**Product**
A household robot vacuum cleaner that also wets a mop cloth. A consumer brand will sell it as its middle model and have it made under contract: 300,000 a year.

**Who it is for**
- Families with hard floors, rugs and pets, who want daily cleaning without attention.
- They empty, refill and clear hair by hand, without tools.

**What it must do**
- Map rooms and find its way, also in the dark; stop before stairs.
- Clean along skirting boards and into corners.
- Travel at 0.25 m/s or more and cross door sills 20 mm high.
- Suction of at least 1,200 Pa.
- Hold at least 300 ml of dust and 180 ml of water. No dripping when the tank is carried.
- Run 2.9 hours on a charge, at lowest suction on hard floor.
- Battery system 14.4 V, rated power 40 W.

**Size and mass**
- Hard body: passes a 400 mm gap, and turns round in it. Soft parts may reach further.
- Goes under furniture with 105 mm of clearance.
- 5 kg at most.

**What it must fit**
- Our present dock: 20 V, 1 A, through two sprung contacts from below. They stand 81 mm apart, 50 mm behind the robot's front edge, and meet faces 6 to 12 mm above the floor.
- A later self-emptying station: two openings of 36 × 25.5 mm in the underside, centres 136.6 mm apart, 44 mm behind the body's centre. This version has them closed.
- The mop cloth and its holder are a separate accessory.

**Environment and standards**
- Dust, hair, grit, splashes, knocks against furniture.
- IEC 60335-2-2; any laser class 1 to IEC 60825-1.

**Cost**
Cost matters at every piece, but a cheap feel would hurt the brand.

**Maker**
An appliance contract manufacturer with its own toolroom, machining, sheet metal, plastics, rubber, finishing and electronics lines, and regional suppliers of castings, extrusions, sintered parts, motors, cells and optics.

---

**1. What the floor asks**

At 4.3 kg the robot weighs 42 N. Thick carpet resists with about a fifth of that, 8.4 N, so each of two 70 mm wheels needs 8.4 / 2 × 0.035 = 0.15 N m. A sill is harder. With half the weight on a ramp of slope 0.43 and friction of 0.3, the push is 21 × tan 40° = 18 N. I allow 0.6 N m a wheel, which gives 34 N together.

**2. Turning round in 400 mm**

A square front would reach corners better. At 353 mm wide, though, with the wheels amidships, its corners sweep 176.5 × √2 = 250 mm from the centre, a 500 mm circle. The body is therefore round, 353 mm across. Its axles lie 16 mm behind the middle, so it turns within 2 × (176.5 + 16) = 385 mm.

A camera alone maps poorly in the dark, so a turning laser ranger stands in a turret. It costs 15 mm above the 78 mm lid, 93 mm in all.

**3. Weight ahead, water astern**

Four cells in series give 14.4 V. One row of 2.6 Ah holds 37 Wh, or 13 W over 2.9 hours, which the main brush nearly uses up at full speed: 0.05 N m × 115 rad/s / 0.5 = 12 W. Two rows hold 14.4 × 5.2 = 75 Wh, or 26 W.

The 420 g pack lies 89 mm ahead of the axles (37 kg mm). It outweighs 0.22 kg of water about 100 mm behind them (22 kg mm), which helps to keep the nose on its caster.

Bin and tank both want the rear. The tank slides out there. The bin lifts out through the top, under a lid that opens 95°.

**4. Wheels that follow the floor down**

The belly is 10 mm above the floor. When it rests on a 20 mm sill, fixed wheels hang in the air. Each wheel therefore sits on an arm that drops 30 mm through 25°, pulled down by a long tension spring: an estimated 23 N at ride height and 14 N at full drop. Through the arm's levers that is 23 × 31.5 / 70 = 10 N at the tyre, and 14 × 27.9 / 63.5 = 6 N at full drop.

Four spur stages give 4.4 × 3.75 × 2.73 × 1.27 = 57 to 1 in a case 13 mm wide.

- **Torque:** the 370-size motor gives 14.4 V / 586 rad/s = 0.0246 N m per ampere. At a 0.6 A limit and 80% efficiency the wheel gets 0.67 N m. A limit of 0.8 A would give 0.9 N m, but load the 11-tooth pinion to about 60 MPa, near acetal's strength.
- **Teeth:** 0.6 N m puts 39 N on the 11-tooth pinion, about 39 / (4.4 × 0.8 × 0.28) = 40 MPa. Acetal yields at about 65 MPa, so it bears such peaks; how long the teeth last is to be tested.
- **Bushes:** the wheel's 21 N acts 11 mm inboard of the case, and the bushes are 10.2 mm apart. The inner one carries 21 × 20.3 / 10.2 = 42 N from it, and up to about 20 N more from the gear teeth at peak: 2.5 MPa on 5 × 5 mm.
- **Axle:** at the inner bush, 21 N × 10.1 mm bends its 4.96 mm shank to 18 MPa.

**5. A main brush for tile and rug**

A fixed roller either misses tile or digs into carpet. Mine is 40 mm across and 160 mm long, in a tray that floats 7°. Its underside moves from 3.5 mm above the floor to about 1 mm below it.

A 385-size motor drives it through a toothed belt and a gear pair, 2.5 × 3 = 7.5 to 1. At the 2.75 A limit it gives 0.0153 × 2.75 × 7.5 × 0.85 = 0.27 N m, against 0.25 N m allowed for tangled hair.

The guard opens with two finger latches, and the roller then tips off its square drive. Two wires across the mouth keep cables and rug fringes out.

**6. Edges and corners**

Two side brushes, each with three soft arms, reach 34 mm past the rim. Each needs 0.03 N m, 0.1 N m at peak. The 50:1 gearmotor's stall, 14.4 × 0.5 / 15.7 × 0.6 = 0.28 N m, covers that.

**7. Air that ends in the bin**

Air goes from the mouth through a 40 × 14 mm duct and a rubber bellows to the bin, the pleated filter and the fan. It leaves through slots in the rear wall. The bellows lets the tray float while the bin stays still.

The 60 mm impeller at 15,000 rpm has a tip speed of 47 m/s. With a pressure coefficient of 0.55 it gives 0.55 × 1.2 × 47² = 1,460 Pa. Its shaft takes 0.01 N m, or 16 W, from a 25 W motor.

**8. Water only while it drives**

A wick would go on wetting a parked robot's floor. A small diaphragm pump meters the water to three 1.2 mm holes instead. A duckbill valve shuts the tank's outlet when it is carried.

**9. Eyes, dock and wiring**

- The ranger's head turns on a 25 × 37 mm ball bearing, belt-driven 5.1 to 1. It needs 0.002 N m, about 0.0004 N m at the motor. Power crosses by induction, so no slip ring wears.
- Six infrared sensors look for stairs. A camera with two line lasers sees low obstacles, and the bumper gives 3 mm onto two light gates.
- Nickel-plated pads at 81 mm meet the dock.
- Leads from the rear run beside the bin's well to one main board. They have slack at arms and tray, and loops that let the top be held off for plugging.

**10. What 300,000 a year asks of the shapes**

- **Housings:** moulded PC-ABS, with PC for lid, front panel and bin, and a flame-retardant grade for the chassis, which carries board and pack. Walls are about 3.4 mm on the large pieces and about 2 mm on the small, with 0.7° of draft. Sprues are drilled away under the belly plate, a label and the lid.
- **Gear cases, brush tray and fan housings:** PBT with 30% glass, to hold shaft centres.
- **Gears and pulleys:** moulded acetal, which runs dry on steel pins.
- **Pins and axles:** cold-headed steel. Gear pins alone number 1.8 million a year, and heading is far quicker than turning.
- **Soft pieces:** tyres, roller blades and side-brush arms are TPU, moulded over their cores. Bellows and guard lip are pressed EPDM.
- **Bought:** motors, pack, pump, sensors, bearings, belts, filter, bristles and screws.

**11. Order of assembly**

1. Fit floor sensors, water elbow, port blanks, drip rail, charging pads, side gearmotors and caster to the chassis.
2. Build the wheel modules aside; fit them with pivots, covers and springs.
3. Build and drop in the brush module, then the bellows.
4. Add speaker, pump, fan, bumper arms, main board, obstacle sensors and ranger.
5. Put in the bin, plug in the top and close it from below with eight screws.
6. Hang the bumper and screw on its strip.
7. Plug in the pack; close the bottom cover with eight screws.
8. Add plate, labels, side brushes and tank.

**Service:** bin, filter, tank, guard, roller, side brushes and caster come off by hand. The pack needs the side brushes off and eight screws out. The top opens only after the tank, bottom cover and bumper are off.

**12. Verdict on the brief**

- 400 mm gap: met, 353 mm wide. Turning in it takes 385 mm, so it works only if the axles' middle is within 7 mm of the gap's middle.
- 105 mm clearance: met, 93 mm.
- 5 kg: met, 4.3 kg, and about 4.5 kg with water.
- 0.25 m/s: met, 80 rpm × 220 mm = 0.29 m/s.
- Sills of 20 mm: missed as yet. The ramp meets the edge and lifts the nose, but the caster must then climb over it. The edge meets its fork's flank where that rises at about 70°, too steep for the wheels' 34 N. The flank must be redrawn at 40° or less, which takes 21 × tan 57° = 32 N. At full drop the springs press each wheel down with only 6 N, and it may slip. On the ramp the wheels carry 21 N and must push 18 N, a friction of 0.86. The tyres need a grippier compound, to be chosen by test; it may wear faster. Where both wheels meet a square edge, arccos (15 / 35) = 65° up the tyre, grip alone would need tan 65° = 2.1: the lugs, drawn 2 mm deep, must hook on, and be deepened if the test shows that they slip.
- Skirting: met; the brushes pass the body's flank by 9 mm.
- Corners: missed. The last 40 mm or so stays unswept, the price of a round body. Will the buyer accept that, or a square front that needs 500 mm to turn?
- Mapping in the dark and stopping at stairs: to be tested.
- 1,200 Pa: to be tested; 1,460 Pa calculated.
- Dust, 300 ml: met. 175 × 52 × 52 mm less the filter stack leaves about 370 ml.
- Water, 180 ml: about 220 ml estimated, to be measured. Drip-free carrying: to be tested.
- 14.4 V: met.
- 2.9 hours: to be tested; it holds only if the average stays under 26 W. At full suction 55 − 25 = 30 W goes elsewhere than to the fan, 12 W of it to the main brush. On hard floor brush and fan together may take 26 − 18 = 8 W. There the controller turns the brush at a third of its speed: 0.05 N m × 38 rad/s / 0.5 = 4 W. That leaves the fan 4 W, or 1,460 × (4 / 25)^(2/3) = 430 Pa. The test must show that this still cleans.
- 40 W: missed at full suction, where the supply carries 3.8 A, or 55 W. Throttling the fan from 25 to 10 W would keep the rating, but leave only 1,460 × (10 / 25)^(2/3) = 790 Pa. May the rating rise to 55 W?
- Dock: met; pads 81 mm apart, faces 8.6 mm above the floor, with metal from 46 to 53 mm behind the front edge, where the contacts stand at 50 mm. Charging at 0.85 A takes over six hours.
- Station openings: met, 36 × 25.5 mm, centres 136.6 mm apart and 44.2 mm behind the body's; closed by blanks.
- Mop cloth's holder: missed. The underside has no seat for it yet. Without one the robot can't mop: it must be added behind the drip holes, to the accessory's sizes, which we need from the buyer.
- Emptying and clearing by hand: met for bin, tank and brushes; missed for the caster's roller. A clip fitted from above would leave its hair to be picked out in place. Its stem therefore has a split acetal ring, 4.6 mm across, that closes to pass the 4.2 mm bore. The ring bends by 0.41 × (1 / 1.69 − 1 / 1.89) = 2.6%, under the 4% or so allowed for acetal snaps that are worked often, and lets go at an estimated 14 N, to be tested. The roller's axle is pressed into the fork, though, so hair round it has to be picked out with the caster in hand. The roller must come out too. For that the fork needs a stop, still to be worked out, that frees the axle by hand yet holds it at every swivel angle. The well's wall can't do it: its front edge stands 16 mm above the floor, and the axle's top only 14 mm.
- Dust, splashes, knocks and both standards: to be tested. The laser modules are bought as class 1.
- Cost: not costed. Piece costs, and the moulds and cycle times for 300,000 a year, must be worked out before release.
- No cheap feel: to be judged on samples.

**Trade-offs, of which the first two stay open**

- The wheel motor's 0.6 A limit leaves only about a tenth above the 0.6 N m allowed, and still loads the 11-tooth pinion to 40 × 0.67 / 0.6 = 45 MPa. Tests must show that the torque suffices and the teeth last; if not, that gear pair must be wider than 4.4 mm, and the limit higher.
- The roller presses on the floor with under 1 N by estimate, as the bellows holds back much of the tray's weight. If trials on tile and rug show that this sweeps poorly, the bellows' 0.9 mm wall must be thinner.
- The lidar base's bearing shoulder and the guard's latch pockets keep sharp inside corners.

**13. A mopping robot that can't yet hold its cloth**

The model that follows has neither the cloth's seat, nor the grippier tyres, nor the flatter caster fork, nor a caster roller that comes out by hand. All four hold up its release, as do the open tests and sums, the buyer's two answers and the accessory's sizes.

design.py (build123d, millimetres) builds the pieces and their assembly, and ends with product, the parts list, where each made piece names the folder of its shop programs. Its other words: bodies: what moves as one, the first standing still; joins: how the copies of a body hold; joints: a tree, each at 0 in the pose drawn; stops: copies that meet at the end of a range; couples: gears, screws, belts and cables; followers: pushed along until they touch; springs: their two ends; cables: drawn only; order: each copy with the way it comes from, and how far; show: about six seconds of the product at work; bends: pressed aside as the other moves; limbs: a latch, tab or flap that bends as part of its piece; yearly: how many are made in a year; spec: the ratings, loads, sizes and flows of such a product; drives: what moves each axis. Part 1 of 5:

FILE: design.py
"""Pieces are drawn in the robot's own frame: X to its right, Y forward, Z up from the floor that it runs on. POSE turns it over."""

import math
from functools import cache

from build123d import *


# ---------------------------------------------------------------- general
SIDES = (1, -1)  # right, left
WALL, THICK = 2, 3.4  # of the small and of the large mouldings
DRAFT = 0.7  # degrees, on all moulded walls
TAPER = math.tan(math.radians(DRAFT))
BLEND, THIN_BLEND, THICK_BLEND = 1, 0.8, 1.5  # radii of the inside corners of mouldings: usual, between thin and between thick walls
SHUT = 4  # degrees, where the halves of a mould shut on each other
SHUT_TAPER = math.tan(math.radians(SHUT))
BACKLASH = 0.1  # modules, off each tooth
SHIFT = 0.3  # profile shift of the pinions
PILOT, CLEAR, BOSS = 2.4, 3.3, 6.2  # for 2.9 mm thread-forming screws
SMALL_PILOT, SMALL_CLEAR, SMALL_BOSS = 1.8, 2.6, 4.8  # for 2.2 mm thread-forming screws
TIGHT, LAND = 0.06, 2.8  # interference of press fits in mouldings, and the length over which they grip
SPRUE_D, DIMPLE_D, DIMPLE_DEEP = 5, 6, 0.1  # the large mouldings are fed through a sprue, where a label, plate or lid hides it
GATE_RELIEF = 0.7  # room for what is left of an edge gate
SNUG, BOND = 0.01, 0.1  # interference of a pin that its collar keeps in; play of a glued seat

# ---------------------------------------------------------------- body
BODY_R, HEIGHT = 176.5, 93
BELLY, BELLY_R, BELLY_Y, RAMP = 10, 149.5, -13, 0.43  # the flat underside, and the slope of the ramp round it
COVER_WALL, COVER_FRONT_R, COVER_SIDE_R = 3.4, 166, 172.9
DECK, REAR_DECK, DECK_R = 28, 40.6, 166  # undersides of the main deck and of that over the tank
DECK_TOP, REAR_DECK_TOP = DECK + THICK, REAR_DECK + THICK
SIDE_END, SIDE_TOP = -13, 69.5  # where the fixed side wall ends
END_X, END_BEVEL = 174.4, 3.5  # side wall and bumper are bevelled toward their gap: from this x, over this length
BAY_X, BAY_FRONT, BAY_REAR = 97.2, 49.5, -24.5  # opening for the brush module
PANEL_X, PANEL_REAR, TONGUE_X, TONGUE_R = 96.7, -89, 56.6, 152.3  # the chassis's own underside
TANK_BAY_X, TANK_BAY_FRONT, TANK_BAY_FLARE = 119.4, -74.4, -119.5
TANK_BAY_MOUTH = -125  # the side wall's corners end here, on a flat that the mould shuts beside
RAIL_X, RAIL_HIGH, RAIL_PLAY = 122, 2.5, 0.2  # the tank's runners slide between the bottom cover and the chassis
COVER_SCREWS = [(62, 122), (90, 56.5), (142.3, 43.5), (122, -57.5)]
COVER_SEAT = 14.5
DRAINS = [(107, -58.5), (107, -68)]
WELL_DRAIN, DRIP_X, DRIP_Y, DRIP_D = (0, -68), 59, -82, 1.2  # the three drip holes wet the cloth that is hung behind them
DRIP_BARB, DRIP_GROOVE, DRIP_RAIL_WIDE = (90.7, -84.2), (1.8, 1.5), 4.2  # the water's way to them: its inlet, its width and depth, its cover
TAIL_HOLE = (0, -143.5)
BLANK, BLANK_SIZE = (68.3, -44.2), (36, 25.5)
PLATE_Y, PLATE_SIZE, PLATE_THICK = -51.5, (50, 41), 0.5
LABEL_THICK = 0.2
IMPORT_LABEL_Y, IMPORT_LABEL_SIZE = 60.5, (48, 20)
RATING_LABEL_Y, RATING_LABEL_SIZE = -108.5, (103, 39)
CLIFFS = [(155.5, 72.3, 20.6), (158.5, 7.8, 17.2), (162.5, -29.3, 16)]  # radius, bearing from +X, height of the lens
CLIFF_SIZE, CLIFF_HIGH, CLIFF_WINDOW = (7, 24), 7.6, (8.6, 26)
PAD, PAD_SIZE, PAD_THICK, PAD_FACE = (40.5, 125), (21, 11.5), 0.4, 9
PAD_FRAME, PAD_LEAD = (27, 17.6), (49, 126)
CARPET, CARPET_D, CARPET_FACE = (40.5, 109.3), 13.4, 17
SHELL_POSTS, POST_TOP = [(118, 108), (158, -30), (109, -88), (73, -134)], 64
BATTERY_Y, BATTERY_SIZE, BATTERY_ROOF = 72.8, (134, 38, 38), 52
BATTERY_LEAD, BATTERY_PLUG = (-55, 76), (19.8, 4.6)  # the pack has a JST XH socket
BOARD_Z, BOARD_THICK, BOARD_X, BOARD_REAR, BOARD_FRONT = 48, 1.6, 78, 97, 149
BOARD_CORNER = (50, 132)  # the front corners are cut from this x to this y
BOARD_SCREWS, BOARD_PROP = [(72, 103), (27, 143)], (22, 109)  # the props bear the push on the plugs
# JST plugs of the main board
# Nothing tall stands under the key board's own plug, which hangs over (63, 100).
PLUGS = {"battery": (-56.5, 102.5), "brush": (-41, 102), "fan": (-29, 102), "speaker": (-17, 102), "lidar": (-2, 102), "pump": (13, 102), "keys": (25, 102),
         "carpet": (39, 102), "switch": (47.8, 102), "bin": (44.5, 109.5), "wall": (54, 110.5), "optics": (0, 144)}
LOW_PLUGS = ("speaker", "pump", "switch")  # JST ZH, of two, three and four poles
PAIRED_PLUGS = {"wheel": (73.5, 119), "side brush": (65, 113), "cliffs": (65, 126), "pad": (56, 136), "bumper": (41, 144)}  # right side
SPEAKER_R, SPEAKER_BEARING, SPEAKER_Z, PUMP = 170, 293, 58.2, (94, -112)
# ribs of the chassis's right half, each from (x, y) to (x, y)
DECK_RIBS = [(0, 95, 0, 121), (0, 131, 0, 147), (5, 126, 33, 126), (22, 95, 22, 137), (57, 95, 57, 136), (22, 117, 57, 117), (57, 112, 95, 112), (70, 73, 144.5, 73),
             (0, 104, 22, 104), (0, 115, 22, 115), (0, 137, 22, 137), (11, 95, 11, 147), (33, 95, 33, 136), (33, 136, 47, 136), (47, 95, 47, 104), (33, 101, 64, 101)]
UNDER_RIBS = [(146.5, -95, 146.5, 36), (146.5, -17.5, 172.6, -17.5), (146.5, -39, 169, -39), (146.5, -50, 167, -50), (146.5, -3, 160, -3), (99, 42.5, 117, 42.5), (22, 95, 22, 112), (57, 95, 57, 113),
              (57, 113, 95, 113), (66, 131, 90, 131), (146.5, 50, 146.5, 62), (76, 63.2, 146.5, 63.2), (76, 63.2, 76, 100)]
REAR_RIBS = [(70, -89, 70, -130), (77, -134, 85, -134), (70, -95, 85, -95), (70, -122, 85, -122)]
BUTTRESSES, VANES = (228, 234, 301, 312), (10, 24, 38)  # bearings of the rear wall's ribs; x of the vanes in the suction chamber
PARTITIONS = [(155, -60, 155, 8), (155, -17.5, 172.6, -17.5), (155, -42, 168, -42), (155, -50, 166, -50), (155, -60, 163, -60), (131, -92, 131, -102)]
BAY_ROOF, BAY_ROOF_X = 49.5, (-36, 66, 93)
BAY_ENDS, DUCT_SILL, DUCT_CHEEK = (BAY_REAR + 0.5, BAY_FRONT), 19, 2.4  # the bay's ends at the deck; the notch for the duct, and the cheeks beside it
SHELL_PROPS = ((-30, -15, 0, 20, 40), (-18, -2, 14))  # x and y of the crossed ribs on that roof, which carry the top shell's middle
COUPLING, COUPLING_SIZE = (108, -65.4, 17.5), (8, 8.6)  # the elbow that takes the tank's outlet
BIN_SENSOR, BIN_SENSOR_SIZE = (50, -22.2, 57), (8, 3, 8)  # it feels the bin's magnet through the well's wall

# ---------------------------------------------------------------- top
SHELL_TOP, SHELL_FRONT_R, SHELL_RELIEF, SHELL_RIB = 74.6, 164, 72.8, 6.8
SHELL = SHELL_TOP - 3.6
RIM_R, RIM_ROUND, RIM_WALL = 176, 8, 2.4
RIM_TOP = SIDE_TOP + RIM_ROUND
LID_R, LID, LID_TOP, SEAM = 157.8, 76, 78, 0.7
LIDAR = (0, 68)
TURRET_R, TURRET_RING_R, TURRET_BROW, TURRET_EDGE = 36, 43, 88.5, 1.5
PILLARS = [(33.6, angle) for angle in (45, 135, 225, 315)]
BUTTON, BUTTON_D = (63, 93), 20
KEY_BOARD_Z, KEY_BOARD_SIZE, KEY_SCREW_PITCH, KEY_HIGH, KEY_PLUG = 66.4, (22, 36), 28, 5, 7
KEY_GAP, KEY_TRAVEL = 0.3, 0.6  # the switch makes at 0.3, so that 0.3 is to spare at rest and at the stop
PANEL_SCREWS, PANEL_SEAT = [(97, 86), (30, 138)], 68
HINGE_X, HINGE_Y, HINGE_Z, HINGE_WIDE, HINGE_THICK, HINGE_R, LID_OPEN = 81, 82, 73.9, 10, 6, 18, 95
SHELL_RIBS = [(46, -112, 110, -112), (46, -93, 46, -150), (0, 116, 106, 116), (0, 116, 0, 150), (46, 116, 46, 151), (0, 14, 80, 14), (40, -20, 40, 14),
              (104, -62, 104, -118), (104, -62, 146, -62), (46, -150, 0, -150), (104, 116, 104, 96), (104, 96, 124, 96), (23, 116, 23, 152),
              (46, -130, 88, -130), (76, -93, 76, -130), (46, -93, 104, -93), (80, 14, 80, 34), (0, -20, 80, -20), (20, -20, 20, 14), (0, 132, 46, 132), (104, -84, 132, -84), (124, 96, 124, 72), (124, 72, 140, 72),
              (60, -93, 60, -146), (90, -93, 90, -128), (118, -62, 118, -104), (104, -73, 140, -73), (60, 116, 60, 146), (34, 116, 34, 132), (11, 116, 11, 157), (50, 14, 50, 36), (50, 36, 80, 36)]
MAGNET, MAGNET_THICK, POWER_SWITCH, SWITCH_SEAT = (0, -146), 1.5, (62, -4), 69.5
GRIP_R, GRIP_WIDE, GRIP_SPREAD, GRIP_FLOOR = 159.5, 17, 18, 67.5  # the scoop for fingers under the lid's rear edge
SHELL_SPRUE = (0, -3)  # the shell is fed in its middle, under the lid
TURRET_DISC_R = 32

# ---------------------------------------------------------------- bumper
BUMPER_END, BUMPER_FOOT, BUMPER_INSIDE, BUMPER_TRAVEL = -6, 25.3, 173.2, 3
CAP_INNER = (LID_R + BUMPER_TRAVEL + 0.5, SHELL_TOP + 0.3)  # (r, z) of the cap's inner edge
STRIP_TOP, STRIP_R = 27.7, 164.5
STRIP_SCREW_R, STRIP_BEARINGS = 171.4, (4, 24.5, 52, 79.5)
HOOK_Y, HOOK_X, BUMPER_SWAY = -3.6, 168.2, 2  # its hooks, and how far it gives to either side
WINDOWS, WINDOW_Z = [(-42, -24), (-16, 16), (24, 42)], (40, 62)
WALL_SENSOR = (151, 56, 42)
FEELER, FEELER_Z, FEELER_TIP_R, FEELER_BEARING = (70, 135), (33, 39), 4, 56  # the sprung arms behind the bumper
FEELER_SPRING = (84, 119.5, 14)  # x, y of its seat, fitted length
LIGHT_GATE = (95, 122)
CARRIER_Z, CARRIER_SCREW, OPTIC_Z = 42, (22, 158), 51
CAMERA_Y, LASER, LASER_TOE, DOCK_EYE = 160, (39, 156.5), 22, (12.5, 163)

# ---------------------------------------------------------------- drive wheels
WHEEL_R, TYRE_X, TYRE_WIDE, LUGS, RIM_SEAT_R = 35, 114, 20, 18, 29
AXLE, ARM_SLOPE, ARM_SWING = (-9.5, 5), 39, 25  # (y, z) at full drop; the arm rises forward from it
WHEEL_WELL = [(102.3, 126, -49.5, 27), (125, 142, -34, 32)]
CASE_X, CASE_FLOOR, CASE_SEAM, CASE_INSIDE, CASE_WIDE = 125, 1.6, 9, 11.4, 13
CASE_R, CASE_NOSE_R, BUSH_SEAT = 18.5, 15, 8.96
# (module, teeth of the driver, teeth of the driven) from the motor on
FIRST_MESH, SECOND_MESH, THIRD_MESH, LAST_MESH = (0.5, 10, 44), (0.6, 12, 45), (0.8, 11, 30), (0.8, 30, 38)
LOWER_GEARS, UPPER_GEARS = (2.1, 6.5), (6.8, 10.9)
THRUST_D, THRUST_HIGH = 8, 0.3  # the axle gear's boss, which runs against the inner bush
PIVOT_ON_ARM, PIVOT_D, PEG_ON_ARM, PEG_D = (68, -17), 4, (74, 14), 6
PIVOT_LUGS = [(116, 120), (140.3, 143.3)]
CASE_SCREWS = [(-9, -17.7), (30, 18.3), (90, -3)]
WHEEL_MOTOR_D, WHEEL_MOTOR_LONG, WHEEL_MOTOR_SCREWS = 24.4, 30.8, 8.5  # size 370
HOOD_X, HOOD_Y, HOOD_TOP = (100.3, 142.7), (-54.7, 23.2), 72.4
RIDE_RIB_X = CASE_X + 1  # the rib that the arm rides against ends here, clear of the tyre's lugs
HOOD_SCREWS = [(147.3, 4), (147.3, -28), (133, -59.3)]
SPRING_X, WHEEL_SPRING_LONG, WHEEL_SPRING_D = 147.5, 78, 8.2
DROP_SWITCH = (112, 48)  # x, z of its seat

# ---------------------------------------------------------------- caster
CASTER, CASTER_WELL_D, CASTER_TRAIL, CASTER_R, CASTER_WIDE = (0, 126), 50, 10, 12.5, 20
FORK_R, FORK_FOOT, FORK_TOP, STEM_D, TOWER_TOP = 23.3, 7, 27.6, 4, 44
FORK_RIM = 26.9  # the fork's top falls to this height, and so clears the deck when the stem leans in its bore

# ---------------------------------------------------------------- main brush
BRUSH_X, ROLLER, ROLLER_R, ROLLER_HALF = 6, (22.5, 23.5), 20, 80  # middle of the mouth; (y, z) of the axis; floated down, the roller presses 1 mm into the floor
RIDGE_R, PLUG_R, CORE_BORE, TWIST, ROLLER_TURN = 11.8, 13.5, 15, 88, 25
GROOVE_R, FOOT_ANGLE, FOOT_TOP = 10.9, 11.5, 12.4  # a blade's foot: the floor of its groove, half its spread, its edge's height
ROOT_D, ROOT_R, TUFT_PITCH, KEY_OFFSETS = 2.4, 8.7, 5, (10, 30, 50, 70)  # holes in the ridges, for the tufts and for the blades' keys
IDLE_SEAT, ROLLER_KEY = 4.8, 2.8  # from the core's end to its bearing; width of the drive plug's keys
MOUTH_X, MOUTH_Y = (-78.5, 90.5), (9, 40.5)
WIRE_OFFSET, WIRE_Y, WIRE_Z, WIRE_D = 28, (6, 42), (6.6, 8.5), 1  # the wires rise forward, and stay 1.3 clear of the floor
TRAY_X, TRAY_REAR, TRAY_FLOOR, CHAMBER_R, CHAMBER_WALL = (-82.7, 96.3), -21.5, 12, 20.7, 1.6
TRAY_PIVOT, FLOAT = (-16, 20), 7
TAB_X, TAB_TIP = 79, 56  # the tray's stops
GUARD_FACE, GUARD_FRONT, GUARD_HOOKS = 6.8, 46.6, (-44, 56)
LIP_SLOPE, LIP_WIDE, LIP_BAND, LIP_THICK, LIP_PEG = 20, 12, 4, (0.9, 1.3), 2.2  # the flaps hang on a thicker band, which three pegs locate
LATCH_OFFSET, LATCH_Y, LATCH_SIZE, LATCH_TRAVEL, LATCH_ROOF, LATCH_PEGS = 51, -12, (37, 13.4), 5.5, 14, 10.3
LATCH_SPRING_LONG, BOLT_HEEL = 10.5, 13.5
BOLT_TIP, BOLT_RAMP = 23, 3.1  # the edge of the tray's window meets this 45 degree ramp and pushes the bolt back, so the guard clicks shut
FELT_OFFSETS, FELT_Y, FELT_SIZE = (21, 77.5), -9, (8.5, 6)
DUCT_WIDE, DUCT_Z, DUCT_END = 40, (29, 43), -17
BELLOWS_WEB, BELLOWS_FLANGE = 9.3, 13.2  # how far they stand out from the duct
BELLOWS_WALL, BELLOWS_DISH, BELLOWS_LEAD = 0.9, 2.5, 0.8  # its wall, how far its web is dished toward the bin, and the flange's lead-in for the bin
BRUSH_MOTOR = (-4, 52)  # (y, z)
BELT_PITCH, BELT_TEETH, BELT_WIDE, BELT_SPAN, PULLEY_TEETH = 2, 55, 4, 25.85, (16, 40)  # GT2
ROLLER_MESH = (0.8, 11, 33)
DRIVE_INSIDE, DRIVE_WIDE, BELT_LEVEL = 11.1, 12.9, 8.7
DRIVE_SCREWS, DRIVE_COVER_SCREWS = [(-3, 17.5), (19, 48.8)], [(40.3, 12.2), (-15, 36), (10.5, 55.5)]

# ---------------------------------------------------------------- side brushes
SIDE_BRUSH, DISH_R, DISH_DEPTH = (121, 81.5), 41.5, 7.8
HUB_R, HUB_TOP, HUB_TIP = 13.5, 18.5, 7.5
ARM_ROOT, ARM_TIP, ARM_DROOP, TUFT_LONG = (13.2, 15.4), (34, 1.5), 37, 38  # (r, z) of a soft arm's two ends
BRUSH_TURN = (92, 34)  # bearing of one arm, right and left
SIDE_DRIVE_SPAN, SIDE_DRIVE_BEARING, SIDE_DRIVE_EARS = 30.5, 152, 18.5

# ---------------------------------------------------------------- bin, fan, tank and lidar
BIN_X, BIN_Y, BIN_Z = 90, (-84.6, -28), (14.2, 69)
OUTLET_X, OUTLET_Z = 40, (20, 42)
FLAP_SIZE, FLAP_HINGE, FLAP_OPEN = (47, 26, 0.5), 47, 70  # the rubber flap behind the inlet is glued above the height of its hinge
HANDLE_X, HANDLE_Z, HANDLE_REACH = 44.5, 73.15, 25
HANDLE_GAP, HANDLE_LUG, HANDLE_EYE = 0.75, 3, 2.3  # an O-ring 2 x 1 is squeezed in each gap, and keeps the bail where it is put
FAN, FAN_BASE, FAN_COVER, FAN_MOTOR_SEAT = (0, -127), 46, 58, 69
FAN_MOTOR_BEARINGS, EXHAUST = (90, 210, 330), range(240, 255, 2)
FAN_VENT_SPREAD, FAN_VENT_DEEP = 70, 6.5  # notches between the motor's screws let cooling air reach it
FAN_PLATE = 3.2  # the cover carries the motor, and is stiff so that it doesn't drum
FAN_GASKET_LEGS, FAN_GASKET_LAP = (PANEL_REAR - 4, PANEL_REAR + 0.4), 2  # y of the two edges of the gasket's front legs, and how far they lap over the outlet's sides
IMPELLER_R, BLADES, VOLUTE_R, VOLUTE_OFFSET = 30, 9, 35.6, 3.8
FAN_SCREWS, VOLUTE_SCREWS, FAN_MOTOR_SCREW_R = [(61.5, -95), (61.5, -139)], [(33, -107), (-33, -107), (29, -159), (-48, -145.4)], 19
TANK_SEAM, TANK_TOP, TANK_PLAY, TANK_WALL = 24, 40.2, 0.9, 1.8
TAB_WIDE, TAB_R, TAB_FACE, TAB_ROOF, TAB_TRAVEL, TAB_STEM = 53, (162, 172.4), 12.5, 20.5, 2.7, (0, -167)
CATCH_Z, FILLER, FILLER_NECK = 30.4, (-86, -112), 3  # the water rises to the foot of the filler's neck
HOOK_TAIL, AIR_WAY = 3.8, 5.6  # behind the tab's stem: the hook's end, and the way by which air leaves the far half as the tank fills
BAFFLE_THICK, BAFFLES = 1.4, [(66, -97, 108, -97), (66, -129, 104, -129), (64, -144, 84, -144)]  # they keep the water from sloshing
LIDAR_BASE, LIDAR_BEARING, LIDAR_BELT_Z, LIDAR_HEAD, LIDAR_HEAD_R = 60, 63, 66, 73, 28.5
CODE_R, CODE_TEETH, CODE_TOP = 11.5, 15, 72  # the ring of teeth from which the head reads its angle; one is narrow, and marks straight ahead
COIL_HIGH, COIL_GAP = 6, 0.5  # of the coupler's fixed half, and from it to the turning half
LIDAR_SCREWS, LIDAR_SPAN, LIDAR_MOTOR_BEARING, LIDAR_PULLEYS = [(40, 58), (40, 88)], 44, -50, (10.5, 54)


# ---------------------------------------------------------------- sketches and features that all pieces use
ADD, CUT, KEEP = Mode.ADD, Mode.SUBTRACT, Mode.INTERSECT
FLIP = Rot(180, 0, 0)


def polar(r, degrees, centre=(0, 0)):
    return centre[0] + r * math.cos(math.radians(degrees)), centre[1] + r * math.sin(math.radians(degrees))


def pairs(*spots):
    """Each spot, and its mirror image on the left side."""
    return [(side * x, y) for x, y in spots for side in SIDES]


def discs(d, *spots, bore=0):
    with BuildSketch() as sketch:
        with Locations(*(spots or [(0, 0)])):
            Circle(d / 2)
            if bore:
                Circle(bore / 2, mode=CUT)
    return sketch.sketch


def pads(wide, long, *spots, r=0, angle=0):
    """Rectangles about the spots."""
    with BuildSketch() as sketch:
        with Locations(*(spots or [(0, 0)])):
            RectangleRounded(wide, long, r, rotation=angle) if r else Rectangle(wide, long, rotation=angle)
    return sketch.sketch


def rect(x0, x1, y0, y1, r=0):
    return pads(abs(x1 - x0), abs(y1 - y0), ((x0 + x1) / 2, (y0 + y1) / 2), r=r)


def outline(*corners):
    """A polygon; a corner (x, y, r) is rounded."""
    with BuildSketch() as sketch:
        points = [c[:2] for c in corners]
        turn = sum(a[0] * b[1] - a[1] * b[0] for a, b in zip(points, points[1:] + points[:1]))
        Polygon(*(points if turn > 0 else points[::-1]), align=None)
        for x, y, r in (c for c in corners if len(c) > 2):
            fillet(sketch.vertices().sort_by_distance((x, y, 0))[0], r)
    return sketch.sketch


def hull(*circles):
    """The band round circles (x, y, r) that are listed anticlockwise."""
    ways = [math.degrees(math.atan2(b[1] - a[1], b[0] - a[0]) - math.acos((a[2] - b[2]) / math.dist(a[:2], b[:2]))) for a, b in zip(circles, circles[1:] + circles[:1])]
    with BuildSketch() as sketch:
        with BuildLine():
            for a, b, before, way in zip(circles, circles[1:] + circles[:1], ways[-1:] + ways, ways):
                ThreePointArc(polar(a[2], before, a), polar(a[2], before + (way - before) % 360 / 2, a), polar(a[2], way, a))
                Line(polar(a[2], way, a), polar(b[2], way, b))
        make_face()
    return sketch.sketch


def both(sketch):
    """A sketch on the right side, and its mirror image."""
    return sketch + [Face(face.mirror(Plane.YZ).wrapped.Reversed()) for face in sketch.faces()]


def drafted(sketch, start, end, draft=DRAFT, plane=Plane.XY):
    """Solids that rise from the sketch at the height start and narrow toward end."""
    way, solids = math.copysign(1, end - start), []
    for face in sketch.faces():
        solid = Solid.extrude(face.moved(Pos(0, 0, start)), (0, 0, end - start))
        if draft:
            sides = [side for side in solid.faces() if abs(side.normal_at().Z) < 0.5]
            solid = solid.draft(sides, Plane((0, 0, start), z_dir=(0, 0, way)), draft)
        solids.append(solid.moved(plane.location))
    return solids


def rise(sketch, start, end, mode=ADD, draft=DRAFT, plane=Plane.XY):
    """Extrudes a sketch with draft: a wall or boss from its root to its tip."""
    add(drafted(sketch, start, end, draft, plane), mode=mode)


def sink(sketch, start, end, draft=DRAFT, plane=Plane.XY):
    """Cuts a pocket or hole with draft, from its mouth to its floor."""
    add(drafted(sketch, start, end, draft, plane), mode=CUT)


def turned(*corners, at=(0, 0), arc=360, start=0):
    """The solid that a profile of (r, z) corners sweeps about an upright axis."""
    profile = outline(*corners).face().moved(Plane.XZ.location)
    return Solid.revolve(profile, arc, Axis.Z).moved(Pos(*at) * Rot(0, 0, start))


def gear(module, teeth, shift=0.0, phase=0.0):
    """Involute teeth of 20 degrees, thinned for backlash; one tooth points at the angle phase."""
    pitch, pressure = module * teeth / 2, math.radians(20)
    base, root, tip = pitch * math.cos(pressure), pitch + module * (shift - 1.25), pitch + module * (shift + 1)
    involute = lambda r: math.tan(a := math.acos(min(base / r, 1))) - a
    half = lambda r: math.degrees((math.pi / 2 + 2 * shift * math.tan(pressure) - BACKLASH) / teeth + involute(pitch) - involute(r))
    radii = [root, *(max(base, root + 0.3 * module) + (tip - max(base, root + 0.3 * module)) * k / 3 for k in range(4))]
    with BuildSketch() as sketch:
        with BuildLine():
            for k in range(teeth):
                middle = phase + 360 * k / teeth
                up, down = ([polar(r, middle + side * half(r)) for r in radii] for side in (-1, 1))
                Spline(*up)
                Line(up[-1], down[-1])
                Spline(*down)
                Line(down[0], polar(root, middle + 360 / teeth - half(root)))
        make_face()
    return sketch.sketch


def inside_corners(part, *levels, way=1):
    """The edges where two faces meet in a sharp inside corner (way -1: outside corner); with levels, only those that lie at one of these heights."""
    sides = {}
    for face in part.faces():
        for edge in face.edges():
            if not levels or any(all(abs((edge @ t).Z - z) < 0.001 for t in (0, 0.5, 1)) for z in levels):
                sides.setdefault(edge, []).append((edge, face.normal_at(edge @ 0.5)))
    return [a[0] for a, b in (pair for pair in sides.values() if len(pair) == 2) if way * a[1].cross(b[1]).dot(a[0] % 0.5) < -0.3]


def upright_corners(part, high=5):
    """The inside corners that rise by the height high or more."""
    return [edge for edge in inside_corners(part) if abs((edge @ 1 - edge @ 0).Z) >= max(high, 0.9 * edge.length)]


def rings(d, bore, *spots):
    return discs(d, *spots, bore=bore)


def bosses(spots, root, tip, depth, d=BOSS, pilot=PILOT):
    """Screw bosses, each with its pilot hole from the tip."""
    rise(discs(d, *spots), root, tip)
    sink(discs(pilot, *spots), tip, tip + math.copysign(depth, root - tip), draft=0.5)


def small_bosses(spots, root, tip, depth):
    bosses(spots, root, tip, depth, SMALL_BOSS, SMALL_PILOT)


def holes(d, spots, start, end, plane=Plane.XY):
    sink(discs(d, *spots), start, end, 0, plane)


def bore(d, spots, narrow, wide):
    """A long hole that has its size at the height narrow, and opens with draft from there."""
    rise(discs(d, *spots), narrow, wide, CUT, -0.6)


def seat(sketch, floor, mouth, land=LAND):
    """A seat that grips: without draft from its floor over the land, then opening into a lead-in."""
    edge = floor + math.copysign(land, mouth - floor)
    slab(sketch, floor, edge, CUT)
    rise(sketch, edge, mouth, CUT, -2)


def slab(sketch, start, end, mode=ADD, plane=Plane.XY):
    """Extrudes without draft: plates, low steps and bought parts."""
    rise(sketch, start, end, mode, 0, plane)


def drilled(d, depth):
    """What a twist drill takes away below z = 0; the depth is that of its full diameter."""
    return turned((0, 3), (d / 2, 3), (d / 2, -depth), (0, -depth - 0.3 * d))


def dimple(place):
    """Where a sprue's stub is drilled away, so that nothing stands proud."""
    add(place * drilled(DIMPLE_D, DIMPLE_DEEP), mode=CUT)


def spindle(half, start, middle, end):
    """A solid that is widest at the height middle, where the mould parts."""
    return drafted(half, middle, start)[0].fuse(drafted(half, middle, end)[0]).clean()


def ahead(y):
    return rect(-250, 250, y, 250)


def astern(y):
    return rect(-250, 250, -250, y)


def ribs(thick, *lines):
    """Strips along lines (x0, y0, x1, y1) that run lengthwise or across, on both sides."""
    return Sketch() + [rect(side * (x0 - thick / 2), side * (x1 + thick / 2), min(y0, y1) - thick / 2, max(y0, y1) + thick / 2) for x0, y0, x1, y1 in lines for side in SIDES]


def mirrored(shape, plane):
    with BuildPart() as piece:
        add(shape.mirror(plane))
    return piece.part


# ---------------------------------------------------------------- places that follow from the sizes
def span(mesh):
    return mesh[0] * (mesh[1] + mesh[2]) / 2


def swung(point, pivot, degrees):
    bearing = math.degrees(math.atan2(point[1] - pivot[1], point[0] - pivot[0]))
    return polar(math.dist(point, pivot), bearing + degrees, pivot)


def on_arm(x, y=0):
    """(y, z) of a point of the wheel arm; x runs from the axle to the motor."""
    return swung((AXLE[0] + x, AXLE[1] + y), AXLE, ARM_SLOPE)


IDLER_X = span(LAST_MESH)
SECOND_X = IDLER_X + span(THIRD_MESH)
FIRST_X = SECOND_X + span(SECOND_MESH)
MOTOR_X = FIRST_X + span(FIRST_MESH)
GEAR_PINS = [(IDLER_X, 0), (SECOND_X, 0), (FIRST_X, 0)]
PIVOT, PEG = on_arm(*PIVOT_ON_ARM), on_arm(*PEG_ON_ARM)
SPRING_FRONT = PEG[0] - PEG_D / 2 + 0.1
DROP_SWITCH_Y = on_arm(MOTOR_X)[0] - WHEEL_MOTOR_D / 2 - 7.2
DROP_SWITCH_SCREWS = [(DROP_SWITCH[0] + side * 3.25, DROP_SWITCH_Y) for side in SIDES]

BRUSH_SPAN = math.dist(ROLLER, BRUSH_MOTOR)
COUNTER_BEARING = math.degrees(math.atan2(BRUSH_MOTOR[1] - ROLLER[1], BRUSH_MOTOR[0] - ROLLER[0])
                               + math.acos((span(ROLLER_MESH) ** 2 + BRUSH_SPAN ** 2 - BELT_SPAN ** 2) / (2 * span(ROLLER_MESH) * BRUSH_SPAN)))
COUNTER = polar(span(ROLLER_MESH), COUNTER_BEARING, ROLLER)
BELT_BEARING = math.degrees(math.atan2(COUNTER[1] - BRUSH_MOTOR[1], COUNTER[0] - BRUSH_MOTOR[0]))
BRUSH_MOTOR_SCREWS = [polar(8, BELT_BEARING + 90 * side, BRUSH_MOTOR) for side in SIDES]
LATCHES = [BRUSH_X + side * LATCH_OFFSET for side in SIDES]
WIRES = [BRUSH_X + side * WIRE_OFFSET for side in SIDES]
FELTS = [(BRUSH_X + side * offset, FELT_Y) for offset in FELT_OFFSETS for side in SIDES]
BOLT_Z = LATCH_ROOF + 1.8

SIDE_MOTOR = polar(SIDE_DRIVE_SPAN, SIDE_DRIVE_BEARING, SIDE_BRUSH)
SIDE_DRIVE_SCREWS = [polar(SIDE_DRIVE_EARS, SIDE_DRIVE_BEARING + 90 * side, SIDE_MOTOR) for side in SIDES]
STRIP_SCREWS = pairs(*(polar(STRIP_SCREW_R, bearing) for bearing in STRIP_BEARINGS))
FEELER_TIP = polar(BUMPER_INSIDE - FEELER_TIP_R, FEELER_BEARING)
CLIFF_PLACES = [(polar(r, turn), turn, z) for r, bearing, z in CLIFFS for turn in (bearing, 180 - bearing)]
TURRET_SCREWS = [polar(r, angle, LIDAR) for r, angle in PILLARS]
KEY_SCREWS = [(BUTTON[0], BUTTON[1] + side * KEY_SCREW_PITCH / 2) for side in SIDES]
LIDAR_MOTOR = polar(LIDAR_SPAN, LIDAR_MOTOR_BEARING, LIDAR)
LIDAR_MOTOR_SCREWS = [polar(8.5, LIDAR_MOTOR_BEARING + 90 * side, LIDAR_MOTOR) for side in SIDES]
FAN_MOTOR_SCREWS = [polar(FAN_MOTOR_SCREW_R, angle, FAN) for angle in FAN_MOTOR_BEARINGS]
BIN_MIDDLE = sum(BIN_Y) / 2
DRIP_HOLES = [(k * DRIP_X, DRIP_Y) for k in (-1, 0, 1)]
ACROSS = Plane.YZ  # sketches of (y, z), extruded along X
LENGTHWISE = Plane.XZ  # sketches of (x, z), extruded along -Y


# ---------------------------------------------------------------- chassis and underside
@cache
def belly(lift=0, dishes=True):
    """All that lies above the underside, raised by lift: the flat, the ramp round it and a dish for each side brush."""
    floor, ball = BELLY + lift, (DISH_R ** 2 + DISH_DEPTH ** 2) / (2 * DISH_DEPTH)
    with BuildPart() as skin:
        add(turned((0, floor), (BELLY_R, floor), (BELLY_R + 200, floor + 200 * RAMP), (0, floor + 200 * RAMP), at=(0, BELLY_Y), start=90))
        if dishes:
            with Locations(*[(x, y, floor + DISH_DEPTH - ball) for x, y in pairs(SIDE_BRUSH)]):
                Sphere(ball, rotation=(90, 0, 0), mode=CUT)
    return skin.part


def tongue_plan(grow=0, front=PANEL_REAR + 14.5):
    """The rear of the chassis's underside, which the tank wraps round."""
    x, tongue, rear, reach = PANEL_X + grow, TONGUE_X + grow, PANEL_REAR - grow, TONGUE_R + grow
    with BuildSketch() as plan:
        add(rect(-tongue, tongue, -reach - 1, front))
        with Locations((0, 108 - TONGUE_R)):
            Circle(108 + grow, mode=KEEP)
        fillet(plan.vertices().group_by(Axis.Y)[0], 12 + grow)
        add(outline((-x, front), (-x, rear, 3 + grow), (x, rear, 3 + grow), (x, front)))
        fillet([v for v in plan.vertices() if abs(abs(v.X) - tongue) < 0.01 and abs(v.Y - rear) < 0.01], 5 - grow)
    return plan.sketch


def tank_bay(grow=0):
    """The bay for the tank; it flares at its mouth."""
    x, flare = TANK_BAY_X + grow, TANK_BAY_FLARE + grow * math.tan(math.pi / 8)
    right = [(x, TANK_BAY_FRONT + grow, max(2 + grow, 1.2)), (x, flare), (x + 20, flare - 20), (x + 20, -250)]
    return outline(*right, *[(-x, *rest) for x, *rest in right[::-1]])


def bevelled(y, way):
    """All that lies ahead (1) or astern (-1) of y, less a bevel at each flank."""
    right = [(END_X, y), (BODY_R + 1, y + way * END_BEVEL), (BODY_R + 1, way * 250)]
    return outline(*right, *[(-x, y) for x, y in right[::-1]])


def drip_way(wide):
    """From the barb in the bin well's corner along the three drip holes."""
    knee, r = (DRIP_BARB[0] - 6, DRIP_Y), wide / 2
    return hull((-DRIP_X - 1, DRIP_Y, r), (*knee, r)) + hull((*knee, r), (*DRIP_BARB, r))


def plenum_rim(grow):
    """The suction chamber under the fan: its inside, grown outward."""
    half = TONGUE_X - 2.6 + grow
    with BuildSketch() as plan:
        add(rect(-half, half, -250, PANEL_REAR - 0.3 + min(grow, 1.3)))
        with Locations((0, 108 - TONGUE_R)):
            Circle(108 - 2.6 + grow, mode=KEEP)
        fillet(plan.vertices().group_by(Axis.Y)[0], 9.4 + grow)
        if not grow:
            fillet(plan.vertices().group_by(Axis.Y)[-1], THICK_BLEND)
    return plan.sketch


def catch_window():
    """The room over the tank's catch, through which the mould reaches it."""
    flared = drafted(rect(-4.4, 4.4, -TONGUE_R - 8.2, -TONGUE_R + 2), CATCH_Z + 2.2, FAN_BASE, -SHUT)[0]
    return flared.cut(*drafted(ahead(-TONGUE_R), CATCH_Z, FAN_BASE + 1)).solids()


def tank_mouth(foot):
    """All that lies behind the corners of the side wall, from the height foot to the roof of the tank's bay."""
    knee = TANK_BAY_MOUTH + (REAR_DECK - DECK) * SHUT_TAPER
    corners = [(-250, foot), *([(knee + (DECK - foot) * TAPER, foot)] if foot < DECK else []), (knee, DECK), (TANK_BAY_MOUTH, REAR_DECK), (-250, REAR_DECK)]
    return drafted(outline(*corners), -250, 250, 0, ACROSS)[0].cut(*drafted(tongue_plan(-1, TANK_BAY_FRONT + 2), BELLY, FAN_BASE, 0)).solid()


def bay_roof_plan():
    left, right, wing = BAY_ROOF_X
    return outline((left, BAY_REAR - 1), (wing, BAY_REAR - 1), (wing, 16), (right, 36), (right, BAY_FRONT + 2), (left, BAY_FRONT + 2))


def under_roof():
    """The room under that roof, down to the deck. Its flanks lean, as the mould's halves meet there."""
    return drafted(bay_roof_plan(), BAY_ROOF, DECK, -SHUT)[0].intersect(drafted(rect(-250, 250, BAY_REAR - 1, BAY_FRONT + 2), BELLY, SHELL, 0)[0]).solid()


def duct_cheeks(grow):
    """A wedge from the sill of the duct's notch to the roof; the notch leaves a cheek of it on either side."""
    half, foot = DUCT_WIDE / 2 + BELLOWS_WEB + 1 + grow, DUCT_SILL - 5
    return drafted(outline((BAY_REAR - 1.5, foot), (BAY_REAR - 0.3, foot), (BAY_REAR + 3.3, BAY_ROOF), (BAY_REAR - 1.5, BAY_ROOF)), BRUSH_X - half, BRUSH_X + half, 0, ACROSS)[0]


def duct_notch():
    return drafted(pads(DUCT_WIDE + 2 * BELLOWS_WEB + 2, 9, (BRUSH_X, BAY_REAR - 1)), DUCT_SILL, SHELL, -DRAFT)


def pivot_holes(reach=0):
    return [solid for side in SIDES for solid in drafted(discs(PIVOT_D + 0.1, PIVOT), side * 115, side * (145.3 + reach), 0, ACROSS)]


def socket(long, wide, *spots):
    """A low frame that a bought block is glued into."""
    return pads(long + 2.6, wide + 2.6, *spots) - pads(long + BOND, wide + BOND, *spots)


# spots, root, tip, depth of the pilot hole, outside diameter, pilot hole
CHASSIS_BOSSES = [(COVER_SCREWS, DECK, COVER_SEAT + WALL, 11, BOSS, PILOT), (SIDE_DRIVE_SCREWS, DECK_TOP, 36.5, 8.5, BOSS, PILOT),
                  ([FEELER], FEELER_Z[0] - 0.1, FEELER_Z[1] + 0.3, 11.3, 5.6, PILOT), (BOARD_SCREWS, DECK_TOP, BOARD_Z, 9, BOSS, PILOT), ([CARRIER_SCREW], DECK_TOP, CARRIER_Z, 10, BOSS, PILOT),
                  (FAN_SCREWS, REAR_DECK_TOP, FAN_BASE, 5.4, SMALL_BOSS, SMALL_PILOT), (LIDAR_SCREWS, BATTERY_ROOF + THICK, LIDAR_BASE, 6, SMALL_BOSS, SMALL_PILOT)]
TALL_BOSSES = [*COVER_SCREWS[:2], COVER_SCREWS[3], *BOARD_SCREWS, CARRIER_SCREW]  # they stand free, and are blended into the deck
POSTS = [(pairs(*SHELL_POSTS[:2]), DECK), (pairs(*SHELL_POSTS[2:]), REAR_DECK)]
FLOOR = BELLY + 3  # of the bin's well and the suction chamber


def chassis_bosses(tall):
    return [solid for spots, root, tip, depth, d, pilot in CHASSIS_BOSSES for spot in spots if (spot in TALL_BOSSES) == tall for solid in drafted(discs(d, *pairs(spot)), root, tip)]


def battery_plan(grow):
    return pads(BATTERY_SIZE[0] + 3 + 2 * grow, BATTERY_SIZE[1] + 1.6 + 2 * grow, (0, BATTERY_Y), r=2.5 + grow)


def chassis_frame():
    """The deck with its walls, ribs and posts, all blended into it. The wells are still solid, and the side wall runs all round."""
    hump = (Pos(0, -1) * tank_bay(THICK)) & discs(2 * BODY_R - 2)
    inside = BODY_R - THICK
    wheel = outline((102.5, -52.5), (140.5, -52.5), (140.5, 34), (140.2, 34), (140.2, 58.5), (120.1, 58.5), (120.1, 21), (102.5, 21))
    with BuildPart() as side_wall:
        add(turned((inside + 0.2, 12), (BODY_R - 0.2, 12), (BODY_R, DECK), (RIM_R, SIDE_TOP), (inside + 0.5, SIDE_TOP), (inside, DECK_TOP), (inside, DECK), start=90))
        add(belly(0, False), mode=KEEP)
    with BuildPart() as skirts:  # walls and ribs that reach down to the bottom cover
        flanks = both(rect(BAY_X - 7, 100, BAY_REAR - 4, 44))
        rise(battery_plan(3) + discs(CASTER_WELL_D + 4, CASTER) + flanks + (ribs(3, *UNDER_RIBS) & discs(2 * BODY_R - 2)), DECK, BELLY)
        rise(hump, DECK, BELLY)
        add(belly(COVER_WALL + 0.3), mode=KEEP)
    with BuildPart() as frame:
        slab(discs(2 * inside + 2) - both(wheel), DECK, DECK_TOP)
        add([*skirts.solids(), side_wall.part, *drafted(hump, DECK_TOP, REAR_DECK_TOP)])
        rise(rect(-PANEL_X, PANEL_X, PANEL_REAR, BAY_REAR, 3), BELLY, DECK, draft=-DRAFT)
        rise(rect(-PANEL_X - 0.2, PANEL_X + 0.2, PANEL_REAR - 0.2, BAY_REAR + 0.2, 3.2), DECK, SHELL - 0.2)
        dimple(Pos(0, PLATE_Y, BELLY) * FLIP)
        rise(battery_plan(3), DECK_TOP, BATTERY_ROOF + THICK)
        add([*chassis_bosses(True), *(solid for spots, root in POSTS for solid in drafted(discs(12.4, *spots), root + THICK, POST_TOP))])
        rise(discs(CARPET_D + 0.4, CARPET), DECK, CARPET_FACE + 0.5)
        rise(Sketch() + [pads(11, 2.4, polar(BODY_R - 7.5, bearing), angle=bearing) for bearing in BUTTRESSES], REAR_DECK_TOP, POST_TOP + 3)
        rise(ribs(3, *REAR_RIBS), REAR_DECK_TOP, FAN_COVER)
        rise(both(rings(2 * DECK_R - 2.6, 2 * DECK_R - 9.4) & (rect(50, 76, 0, 200) + rect(100, 200, 70, 122) + rect(100, 200, HOOK_Y + 1.6, 44))) + ribs(THICK, *PARTITIONS), DECK_TOP, POST_TOP)
        rise(ribs(3, *DECK_RIBS), DECK_TOP, TOWER_TOP - 1)
        uprights = [edge for edge in upright_corners(frame.part, 3) if {round((edge @ t).Z, 1) for t in (0, 1)} != {DECK_TOP, REAR_DECK_TOP}]
        fillet([edge for edge in uprights if edge.center().Z < DECK] + inside_corners(frame.part, DECK), BLEND)
        fillet([edge for edge in uprights if edge.center().Z > DECK_TOP] + inside_corners(frame.part, DECK_TOP, REAR_DECK_TOP), BLEND)
    return frame.part


def bay_roof():
    """It ties the bin's well to the battery pocket, and its crossed ribs carry the middle of the top shell."""
    (xs, ys), (rear, front), lean = SHELL_PROPS, BAY_ENDS, (BAY_ROOF - DECK) * TAPER
    with BuildPart() as roof:
        slab(bay_roof_plan() - (discs(32, LIDAR_MOTOR) & astern(front - 2)), BAY_ROOF, BAY_ROOF + THICK)
        rise(Sketch() + [rect(x - 1.7, x + 1.7, ys[0], ys[-1]) for x in xs] + [rect(xs[0] - 1.7, xs[-1] + 1.7, y - 1.7, y + 1.7) for y in ys], BAY_ROOF + THICK, SHELL - SHELL_RIB - 0.2)
        fillet(inside_corners(roof.part), BLEND)
        add(under_roof())
        slab(outline((rear, DECK), (front, DECK), (front - lean, BAY_ROOF, BLEND), (rear + lean, BAY_ROOF, BLEND)), -BODY_R, BODY_R, CUT, ACROSS)
        add(duct_cheeks(DUCT_CHEEK))
    return roof.part

def chassis_fittings():
    """The seats, lugs and low bosses that stand on the chassis."""
    with BuildPart() as fittings:
        # catch of the tank, lugs for the wheel arms, and what the bumper works against
        slab(rect(-4.2, 4.2, -TONGUE_R - 8, -TONGUE_R + 1) - rect(-2.6, 2.6, -TONGUE_R - 5.2, -TONGUE_R - 1.4), CATCH_Z, CATCH_Z + 2.2)
        rise(both(Sketch() + [rect(*lug, PIVOT[0] - 5.5, PIVOT[0] + 5.5) for lug in PIVOT_LUGS]), DECK_TOP, PIVOT[1] + 4.4)
        rise(both(rect(162.6, BUMPER_INSIDE - BUMPER_SWAY, HOOK_Y, HOOK_Y + 3)), DECK, 42)
        slab(discs(9, *pairs(FEELER)), DECK_TOP, FEELER_Z[0] - 0.1)
        rise(both(rect(FEELER_SPRING[0] - 4.2, FEELER_SPRING[0] + 4.2, FEELER_SPRING[1] - 2, FEELER_SPRING[1] + 3)), DECK_TOP, 40)
        # seats of the sensors, the speaker and the pump
        slab(socket(11, 6.5, *pairs(LIGHT_GATE)) + socket(10, 14, WALL_SENSOR[:2]), DECK_TOP, DECK_TOP + 1.5)
        slab(pads(12.6, 16.6, WALL_SENSOR[:2]), DECK, DECK_TOP)
        slab(socket(12, 16, PUMP), REAR_DECK_TOP, REAR_DECK_TOP + 3)
        slab(socket(*BIN_SENSOR_SIZE[:2], BIN_SENSOR[:2]), BAY_ROOF + THICK, BAY_ROOF + THICK + 2)
        wide, long = COUPLING_SIZE  # a cradle takes the tank's push on the elbow
        rise(pads(wide + 5, long + 2.5, (COUPLING[0], COUPLING[1] + 1.25)) - pads(wide + BOND, long + BOND, COUPLING[:2]), DECK, COUPLING[2] - 3)
        bars = Sketch() + [pads(6, 2, polar(SPEAKER_R + 1.5, SPEAKER_BEARING + 4 * side), angle=SPEAKER_BEARING + 4 * side) for side in SIDES]
        rise(bars - pads(10, 40, polar(SPEAKER_R - 5, SPEAKER_BEARING), angle=SPEAKER_BEARING), REAR_DECK_TOP, POST_TOP + 3)
        for spot, turn, lens in CLIFF_PLACES:  # behind the bumper, their housings leave room for its strip
            housing = pads(CLIFF_SIZE[0] + 2.8, CLIFF_SIZE[1] + 2.8, spot, angle=turn)
            rise(housing & discs(2 * (STRIP_R - BUMPER_TRAVEL - 0.3)) if spot[1] > BUMPER_END else housing, DECK, lens + 3.6)
        slab(discs(6, TAIL_HOLE), FLOOR, FLOOR + 1.8)
        slab(discs(2 * DIMPLE_D, (0, PLATE_Y)), FLOOR, FLOOR + 0.8)
        slab(pads(1.4, 44, *pairs((20, BIN_MIDDLE), (44, BIN_MIDDLE))), FLOOR, BIN_Z[0])  # the bin stands on these ribs
        # the caster's tower, screw bosses and props
        rise(discs(13.4, CASTER), DECK_TOP, 36)
        rise(discs(8.6, CASTER), 36, TOWER_TOP)
        add(chassis_bosses(False))
        rise(discs(BOSS, *pairs(*HOOD_SCREWS)), DECK, 21)
        rise(discs(4.4, *pairs(BOARD_PROP)), DECK_TOP, BOARD_Z)
    return fittings.part


def chassis_openings():
    """All that is cut from the chassis last, each from its mouth inward."""
    with BuildPart() as openings:
        # for the caster's stem, the tank's catch and outlet, the wheel arms' pins, the tray's pivots and the bumper's springs
        rise(discs(9.4, CASTER), DECK, 34)
        slab(discs(STEM_D + 0.2, CASTER), 34, TOWER_TOP)
        add([*catch_window(), *drafted(pads(COUPLING_SIZE[0] + 0.6, 6, (COUPLING[0], TANK_BAY_FRONT + 0.8)), BELLY + 1, COUPLING[2] + 4.3), *pivot_holes()])
        rise(both(rect(TANK_BAY_X - 4.4, TANK_BAY_X + THICK + 0.6, TANK_BAY_FLARE - 5.5, TANK_BAY_FRONT + 3)), BELLY, TANK_SEAM + RAIL_HIGH + RAIL_PLAY)  # room for the tank's runners and rails
        rise(pads(5, 4.4, *pairs((99, TRAY_PIVOT[0]))), BELLY, TRAY_PIVOT[1] + 2.1)
        rise(pads(5.6, 6, *pairs((FEELER_SPRING[0], FEELER_SPRING[1] + 2.9))), 40, FEELER_Z[0])
        # for the floor sensors and their leads
        add([solid for spot, turn, lens in CLIFF_PLACES for solid in drafted(pads(CLIFF_SIZE[0] + BOND, CLIFF_SIZE[1] + BOND, spot, angle=turn), lens, lens + CLIFF_HIGH, 0)])
        rise(Sketch() + [pads(4, 19, polar(0.8, turn + 180, spot), angle=turn) for spot, turn, lens in CLIFF_PLACES], DECK_TOP, BELLY)
        slab(discs(10 + BOND, CARPET), CARPET_FACE, CARPET_FACE + 7)
        rise(discs(8, CARPET), DECK_TOP, CARPET_FACE + 7)
        # for screws
        add([solid for spots, root in POSTS for solid in drafted(discs(7.2, *spots), root, POST_TOP - WALL)])
        slab(discs(CLEAR, *pairs(*SHELL_POSTS)), POST_TOP - WALL, POST_TOP)
        rise(discs(PILOT, *pairs(*HOOD_SCREWS)), DECK_TOP, 22.8, draft=0.5)
        add([solid for spots, root, tip, depth, d, pilot in CHASSIS_BOSSES for solid in drafted(discs(pilot, *pairs(*spots)), tip, tip + math.copysign(depth, root - tip), 0.5)])
        # for ports, motors, leads, hoses, sound and air
        slab(pads(*BLANK_SIZE, *pairs(BLANK), r=3) + discs(DRIP_D, WELL_DRAIN, *DRIP_HOLES) + discs(3, TAIL_HOLE), BELLY, FLOOR)
        rise(discs(2.8, WELL_DRAIN, *DRIP_HOLES), BELLY, BELLY + 0.7, draft=45)
        slab(drip_way(DRIP_GROOVE[0]), FLOOR - DRIP_GROOVE[1], FLOOR)
        slab(drip_way(DRIP_RAIL_WIDE + BOND), FLOOR, FLOOR + BLEND + 0.2)
        add([*duct_notch(), *drafted(rect(-OUTLET_X, OUTLET_X, PANEL_REAR - 3, PANEL_REAR + 5), OUTLET_Z[0], SHELL, -DRAFT)])
        rise(pads(4.2, 5.6, (DRIP_BARB[0] - 0.2, PANEL_REAR + 1.2)), REAR_DECK_TOP + 2, SHELL, draft=-DRAFT)
        slab(discs(26, *pairs(SIDE_MOTOR)) + discs(CLEAR, *pairs(PAD)) + discs(5, COUPLING[:2], *pairs(PAD_LEAD)), DECK, DECK_TOP)
        slab(pads(BATTERY_PLUG[0] + 3, BATTERY_PLUG[1] + 6, BATTERY_LEAD, r=2), BATTERY_ROOF, BATTERY_ROOF + THICK)
        rise(both(Sketch() + [pads(6, 3.4, polar(BODY_R - 1.5, bearing), angle=bearing) for bearing in EXHAUST]), SIDE_TOP, FAN_BASE + WALL)
    return openings.part


def make_chassis():
    guides = rect(-BIN_X + 0.4, BIN_X - 0.4, BIN_Y[0] + 0.4, BIN_Y[1] - 0.5)
    guides = (pads(20, 3, *pairs((BIN_X, BIN_Y[0] + 12), (BIN_X, BIN_Y[1] - 12))) + pads(3, 80, *pairs((60, BIN_MIDDLE), (80, BIN_MIDDLE)))) - guides
    with BuildPart() as bays:  # for the brush, the tank, the battery and the caster
        for end in (BELLY, DECK_TOP + 2 * BLEND):
            rise(rect(-BAY_X, BAY_X, *BAY_ENDS, BLEND), DECK, end, draft=-DRAFT)
        rise(tank_bay(), BELLY, REAR_DECK)
        add(tank_mouth(BELLY))
        rise(battery_plan(0), BELLY, BATTERY_ROOF)
        rise(discs(CASTER_WELL_D + 0.4, CASTER), BELLY, DECK)
        fillet([edge for edge in bays.edges().filter_by_position(Axis.Z, DECK, BATTERY_ROOF + 1) if edge.center().Y > BAY_FRONT + 2 and abs((edge % 0).Z) < 0.1], THICK_BLEND)
    with BuildPart() as wells:  # for the bin, and the suction chamber behind it
        rise(rect(-PANEL_X + 3.6, PANEL_X - 3.6, PANEL_REAR + 2.4, BAY_REAR - 2.6, 2) - guides, FLOOR, SHELL, draft=-DRAFT)
        rise(plenum_rim(0), FLOOR, FAN_BASE, draft=-DRAFT)
        rise(ribs(2.4, *[(x, -102, x, -136) for x in VANES]), FLOOR, 36, CUT)
    with BuildPart() as chassis:
        add(chassis_frame())
        add(spindle(bevelled(SIDE_END, -1) + discs(2 * DECK_R), 0, DECK, 80), mode=KEEP)
        add(bays.solids(), mode=CUT)
        add([bay_roof(), *drafted(tongue_plan(front=TANK_BAY_FRONT + 1), BELLY, REAR_DECK, -DRAFT), *drafted(plenum_rim(3.2), REAR_DECK_TOP, FAN_BASE - 0.6)])
        add(wells.solids(), mode=CUT)
        roots = [edge for edge in inside_corners(chassis.part, FLOOR, REAR_DECK, BAY_ROOF + THICK) if abs(edge.center().X) < TANK_BAY_X and edge.center().Y < 0]
        fillet(roots + [edge for edge in upright_corners(chassis.part, 20) if edge.center().Y < BAY_REAR - 1 and abs(edge.center().X) < BAY_X], BLEND)
        add(chassis_fittings().solids())
        add(chassis_openings().solids(), mode=CUT)
    return chassis.part


def make_drip_rail():
    """It closes the groove in the bin well's floor, and takes the pump's hose."""
    with BuildPart() as rail:
        slab(drip_way(DRIP_RAIL_WIDE), 0, 1)
        rise(discs(3.3, DRIP_BARB), 1, 8)
        sink(discs(1.3, DRIP_BARB), 0, 8, draft=0.5)
    return rail.part


def pad_frame(grow=0):
    """A charging pad's carrier: its rear edge clears the carpet sensor."""
    x, y = PAD_FRAME[0] / 2 + grow, PAD_FRAME[1] / 2 + grow
    return outline((-x, -y, 1), (x, -y, 1), (x, y, 3.5), (-x, y, 3.5)) - discs(CARPET_D + 4.4 - 2 * grow, (0, CARPET[1] - PAD[1]))


def make_bottom_cover():
    inside, wells = BELLY + COVER_WALL, rect(*WHEEL_WELL[0], 1) + rect(*WHEEL_WELL[1], 1)
    plan = (discs(2 * COVER_FRONT_R) + (discs(2 * COVER_SIDE_R) & astern(SIDE_END))) - rect(-BAY_X, BAY_X, -250, BAY_FRONT, 2)
    with BuildPart() as cover:
        slab(plan - tank_bay(), BELLY, BUMPER_FOOT - 0.4)
        add(belly(COVER_WALL), mode=CUT)
        rise(discs(9.6, *pairs(*COVER_SCREWS)), BELLY, COVER_SEAT + WALL)
        rise(discs(CARPET_D + 3, CARPET), BELLY, CARPET_FACE)
        rise(both(rect(100.3, 102.3, -49, 27)), BELLY, DECK - 0.4)  # liners of the wheel wells
        rise(both(rect(142, 144, -34, 32)), BELLY, DECK - 0.4)
        rise(pads(3.6, 3.6, *pairs((99.4, TRAY_PIVOT[0]))), BELLY, TRAY_PIVOT[1] - 2.1)  # they keep the tray's pivots in their slots
        slab(pads(4, 5, *pairs((TAB_X, TAB_TIP))), inside, swung((TAB_TIP, ROLLER[1]), TRAY_PIVOT, -FLOAT)[1])  # the tray floats down onto these
        with BuildPart():  # the tank's runners ride on these rails
            rise(both(rect(TANK_BAY_X, RAIL_X + 0.4, TANK_BAY_FLARE, COVER_SCREWS[-1][1] - 5.5)), BELLY, TANK_SEAM)
            slab(outline((TANK_BAY_FLARE - 1, TANK_SEAM - 1.5), (TANK_BAY_FLARE + 5, TANK_SEAM + 0.3), (TANK_BAY_FLARE - 1, TANK_SEAM + 0.3)), -BODY_R, BODY_R, CUT, ACROSS)
        slab(pads(2, 34, *pairs((20, BATTERY_Y), (55, BATTERY_Y))), inside, BATTERY_ROOF - BATTERY_SIZE[2] - 0.2)
        add(belly(), mode=KEEP)
        slab(both(wells), BELLY, DECK, CUT)
        sink(discs(6.5, *pairs(*COVER_SCREWS)), BELLY, COVER_SEAT)
        holes(CLEAR, pairs(*COVER_SCREWS), COVER_SEAT, COVER_SEAT + WALL)
        holes(CASTER_WELL_D, [CASTER], BELLY, DECK)
        holes(2 * HUB_R + 5.4, pairs(SIDE_BRUSH), BELLY, DECK)
        sink(discs(CARPET_D, CARPET), BELLY, CARPET_FACE)
        holes(3.2, DRAINS, BELLY, inside)
        dimple(Pos(0, IMPORT_LABEL_Y, BELLY) * FLIP)
        slab(both(Pos(*PAD) * pad_frame(0.2)), BELLY, DECK, CUT)
        for k, (spot, turn, lens) in enumerate(CLIFF_PLACES):
            window = pads(*CLIFF_WINDOW, spot, r=1.2, angle=turn)
            slab(window - pads(12, 1.6, spot, angle=turn) if k < 4 else window, BELLY, DECK, CUT)
            slab(pads(CLIFF_SIZE[0] + 0.6, CLIFF_SIZE[1] + 0.6, spot, angle=turn), lens + 0.8, DECK, CUT)
    return cover.part
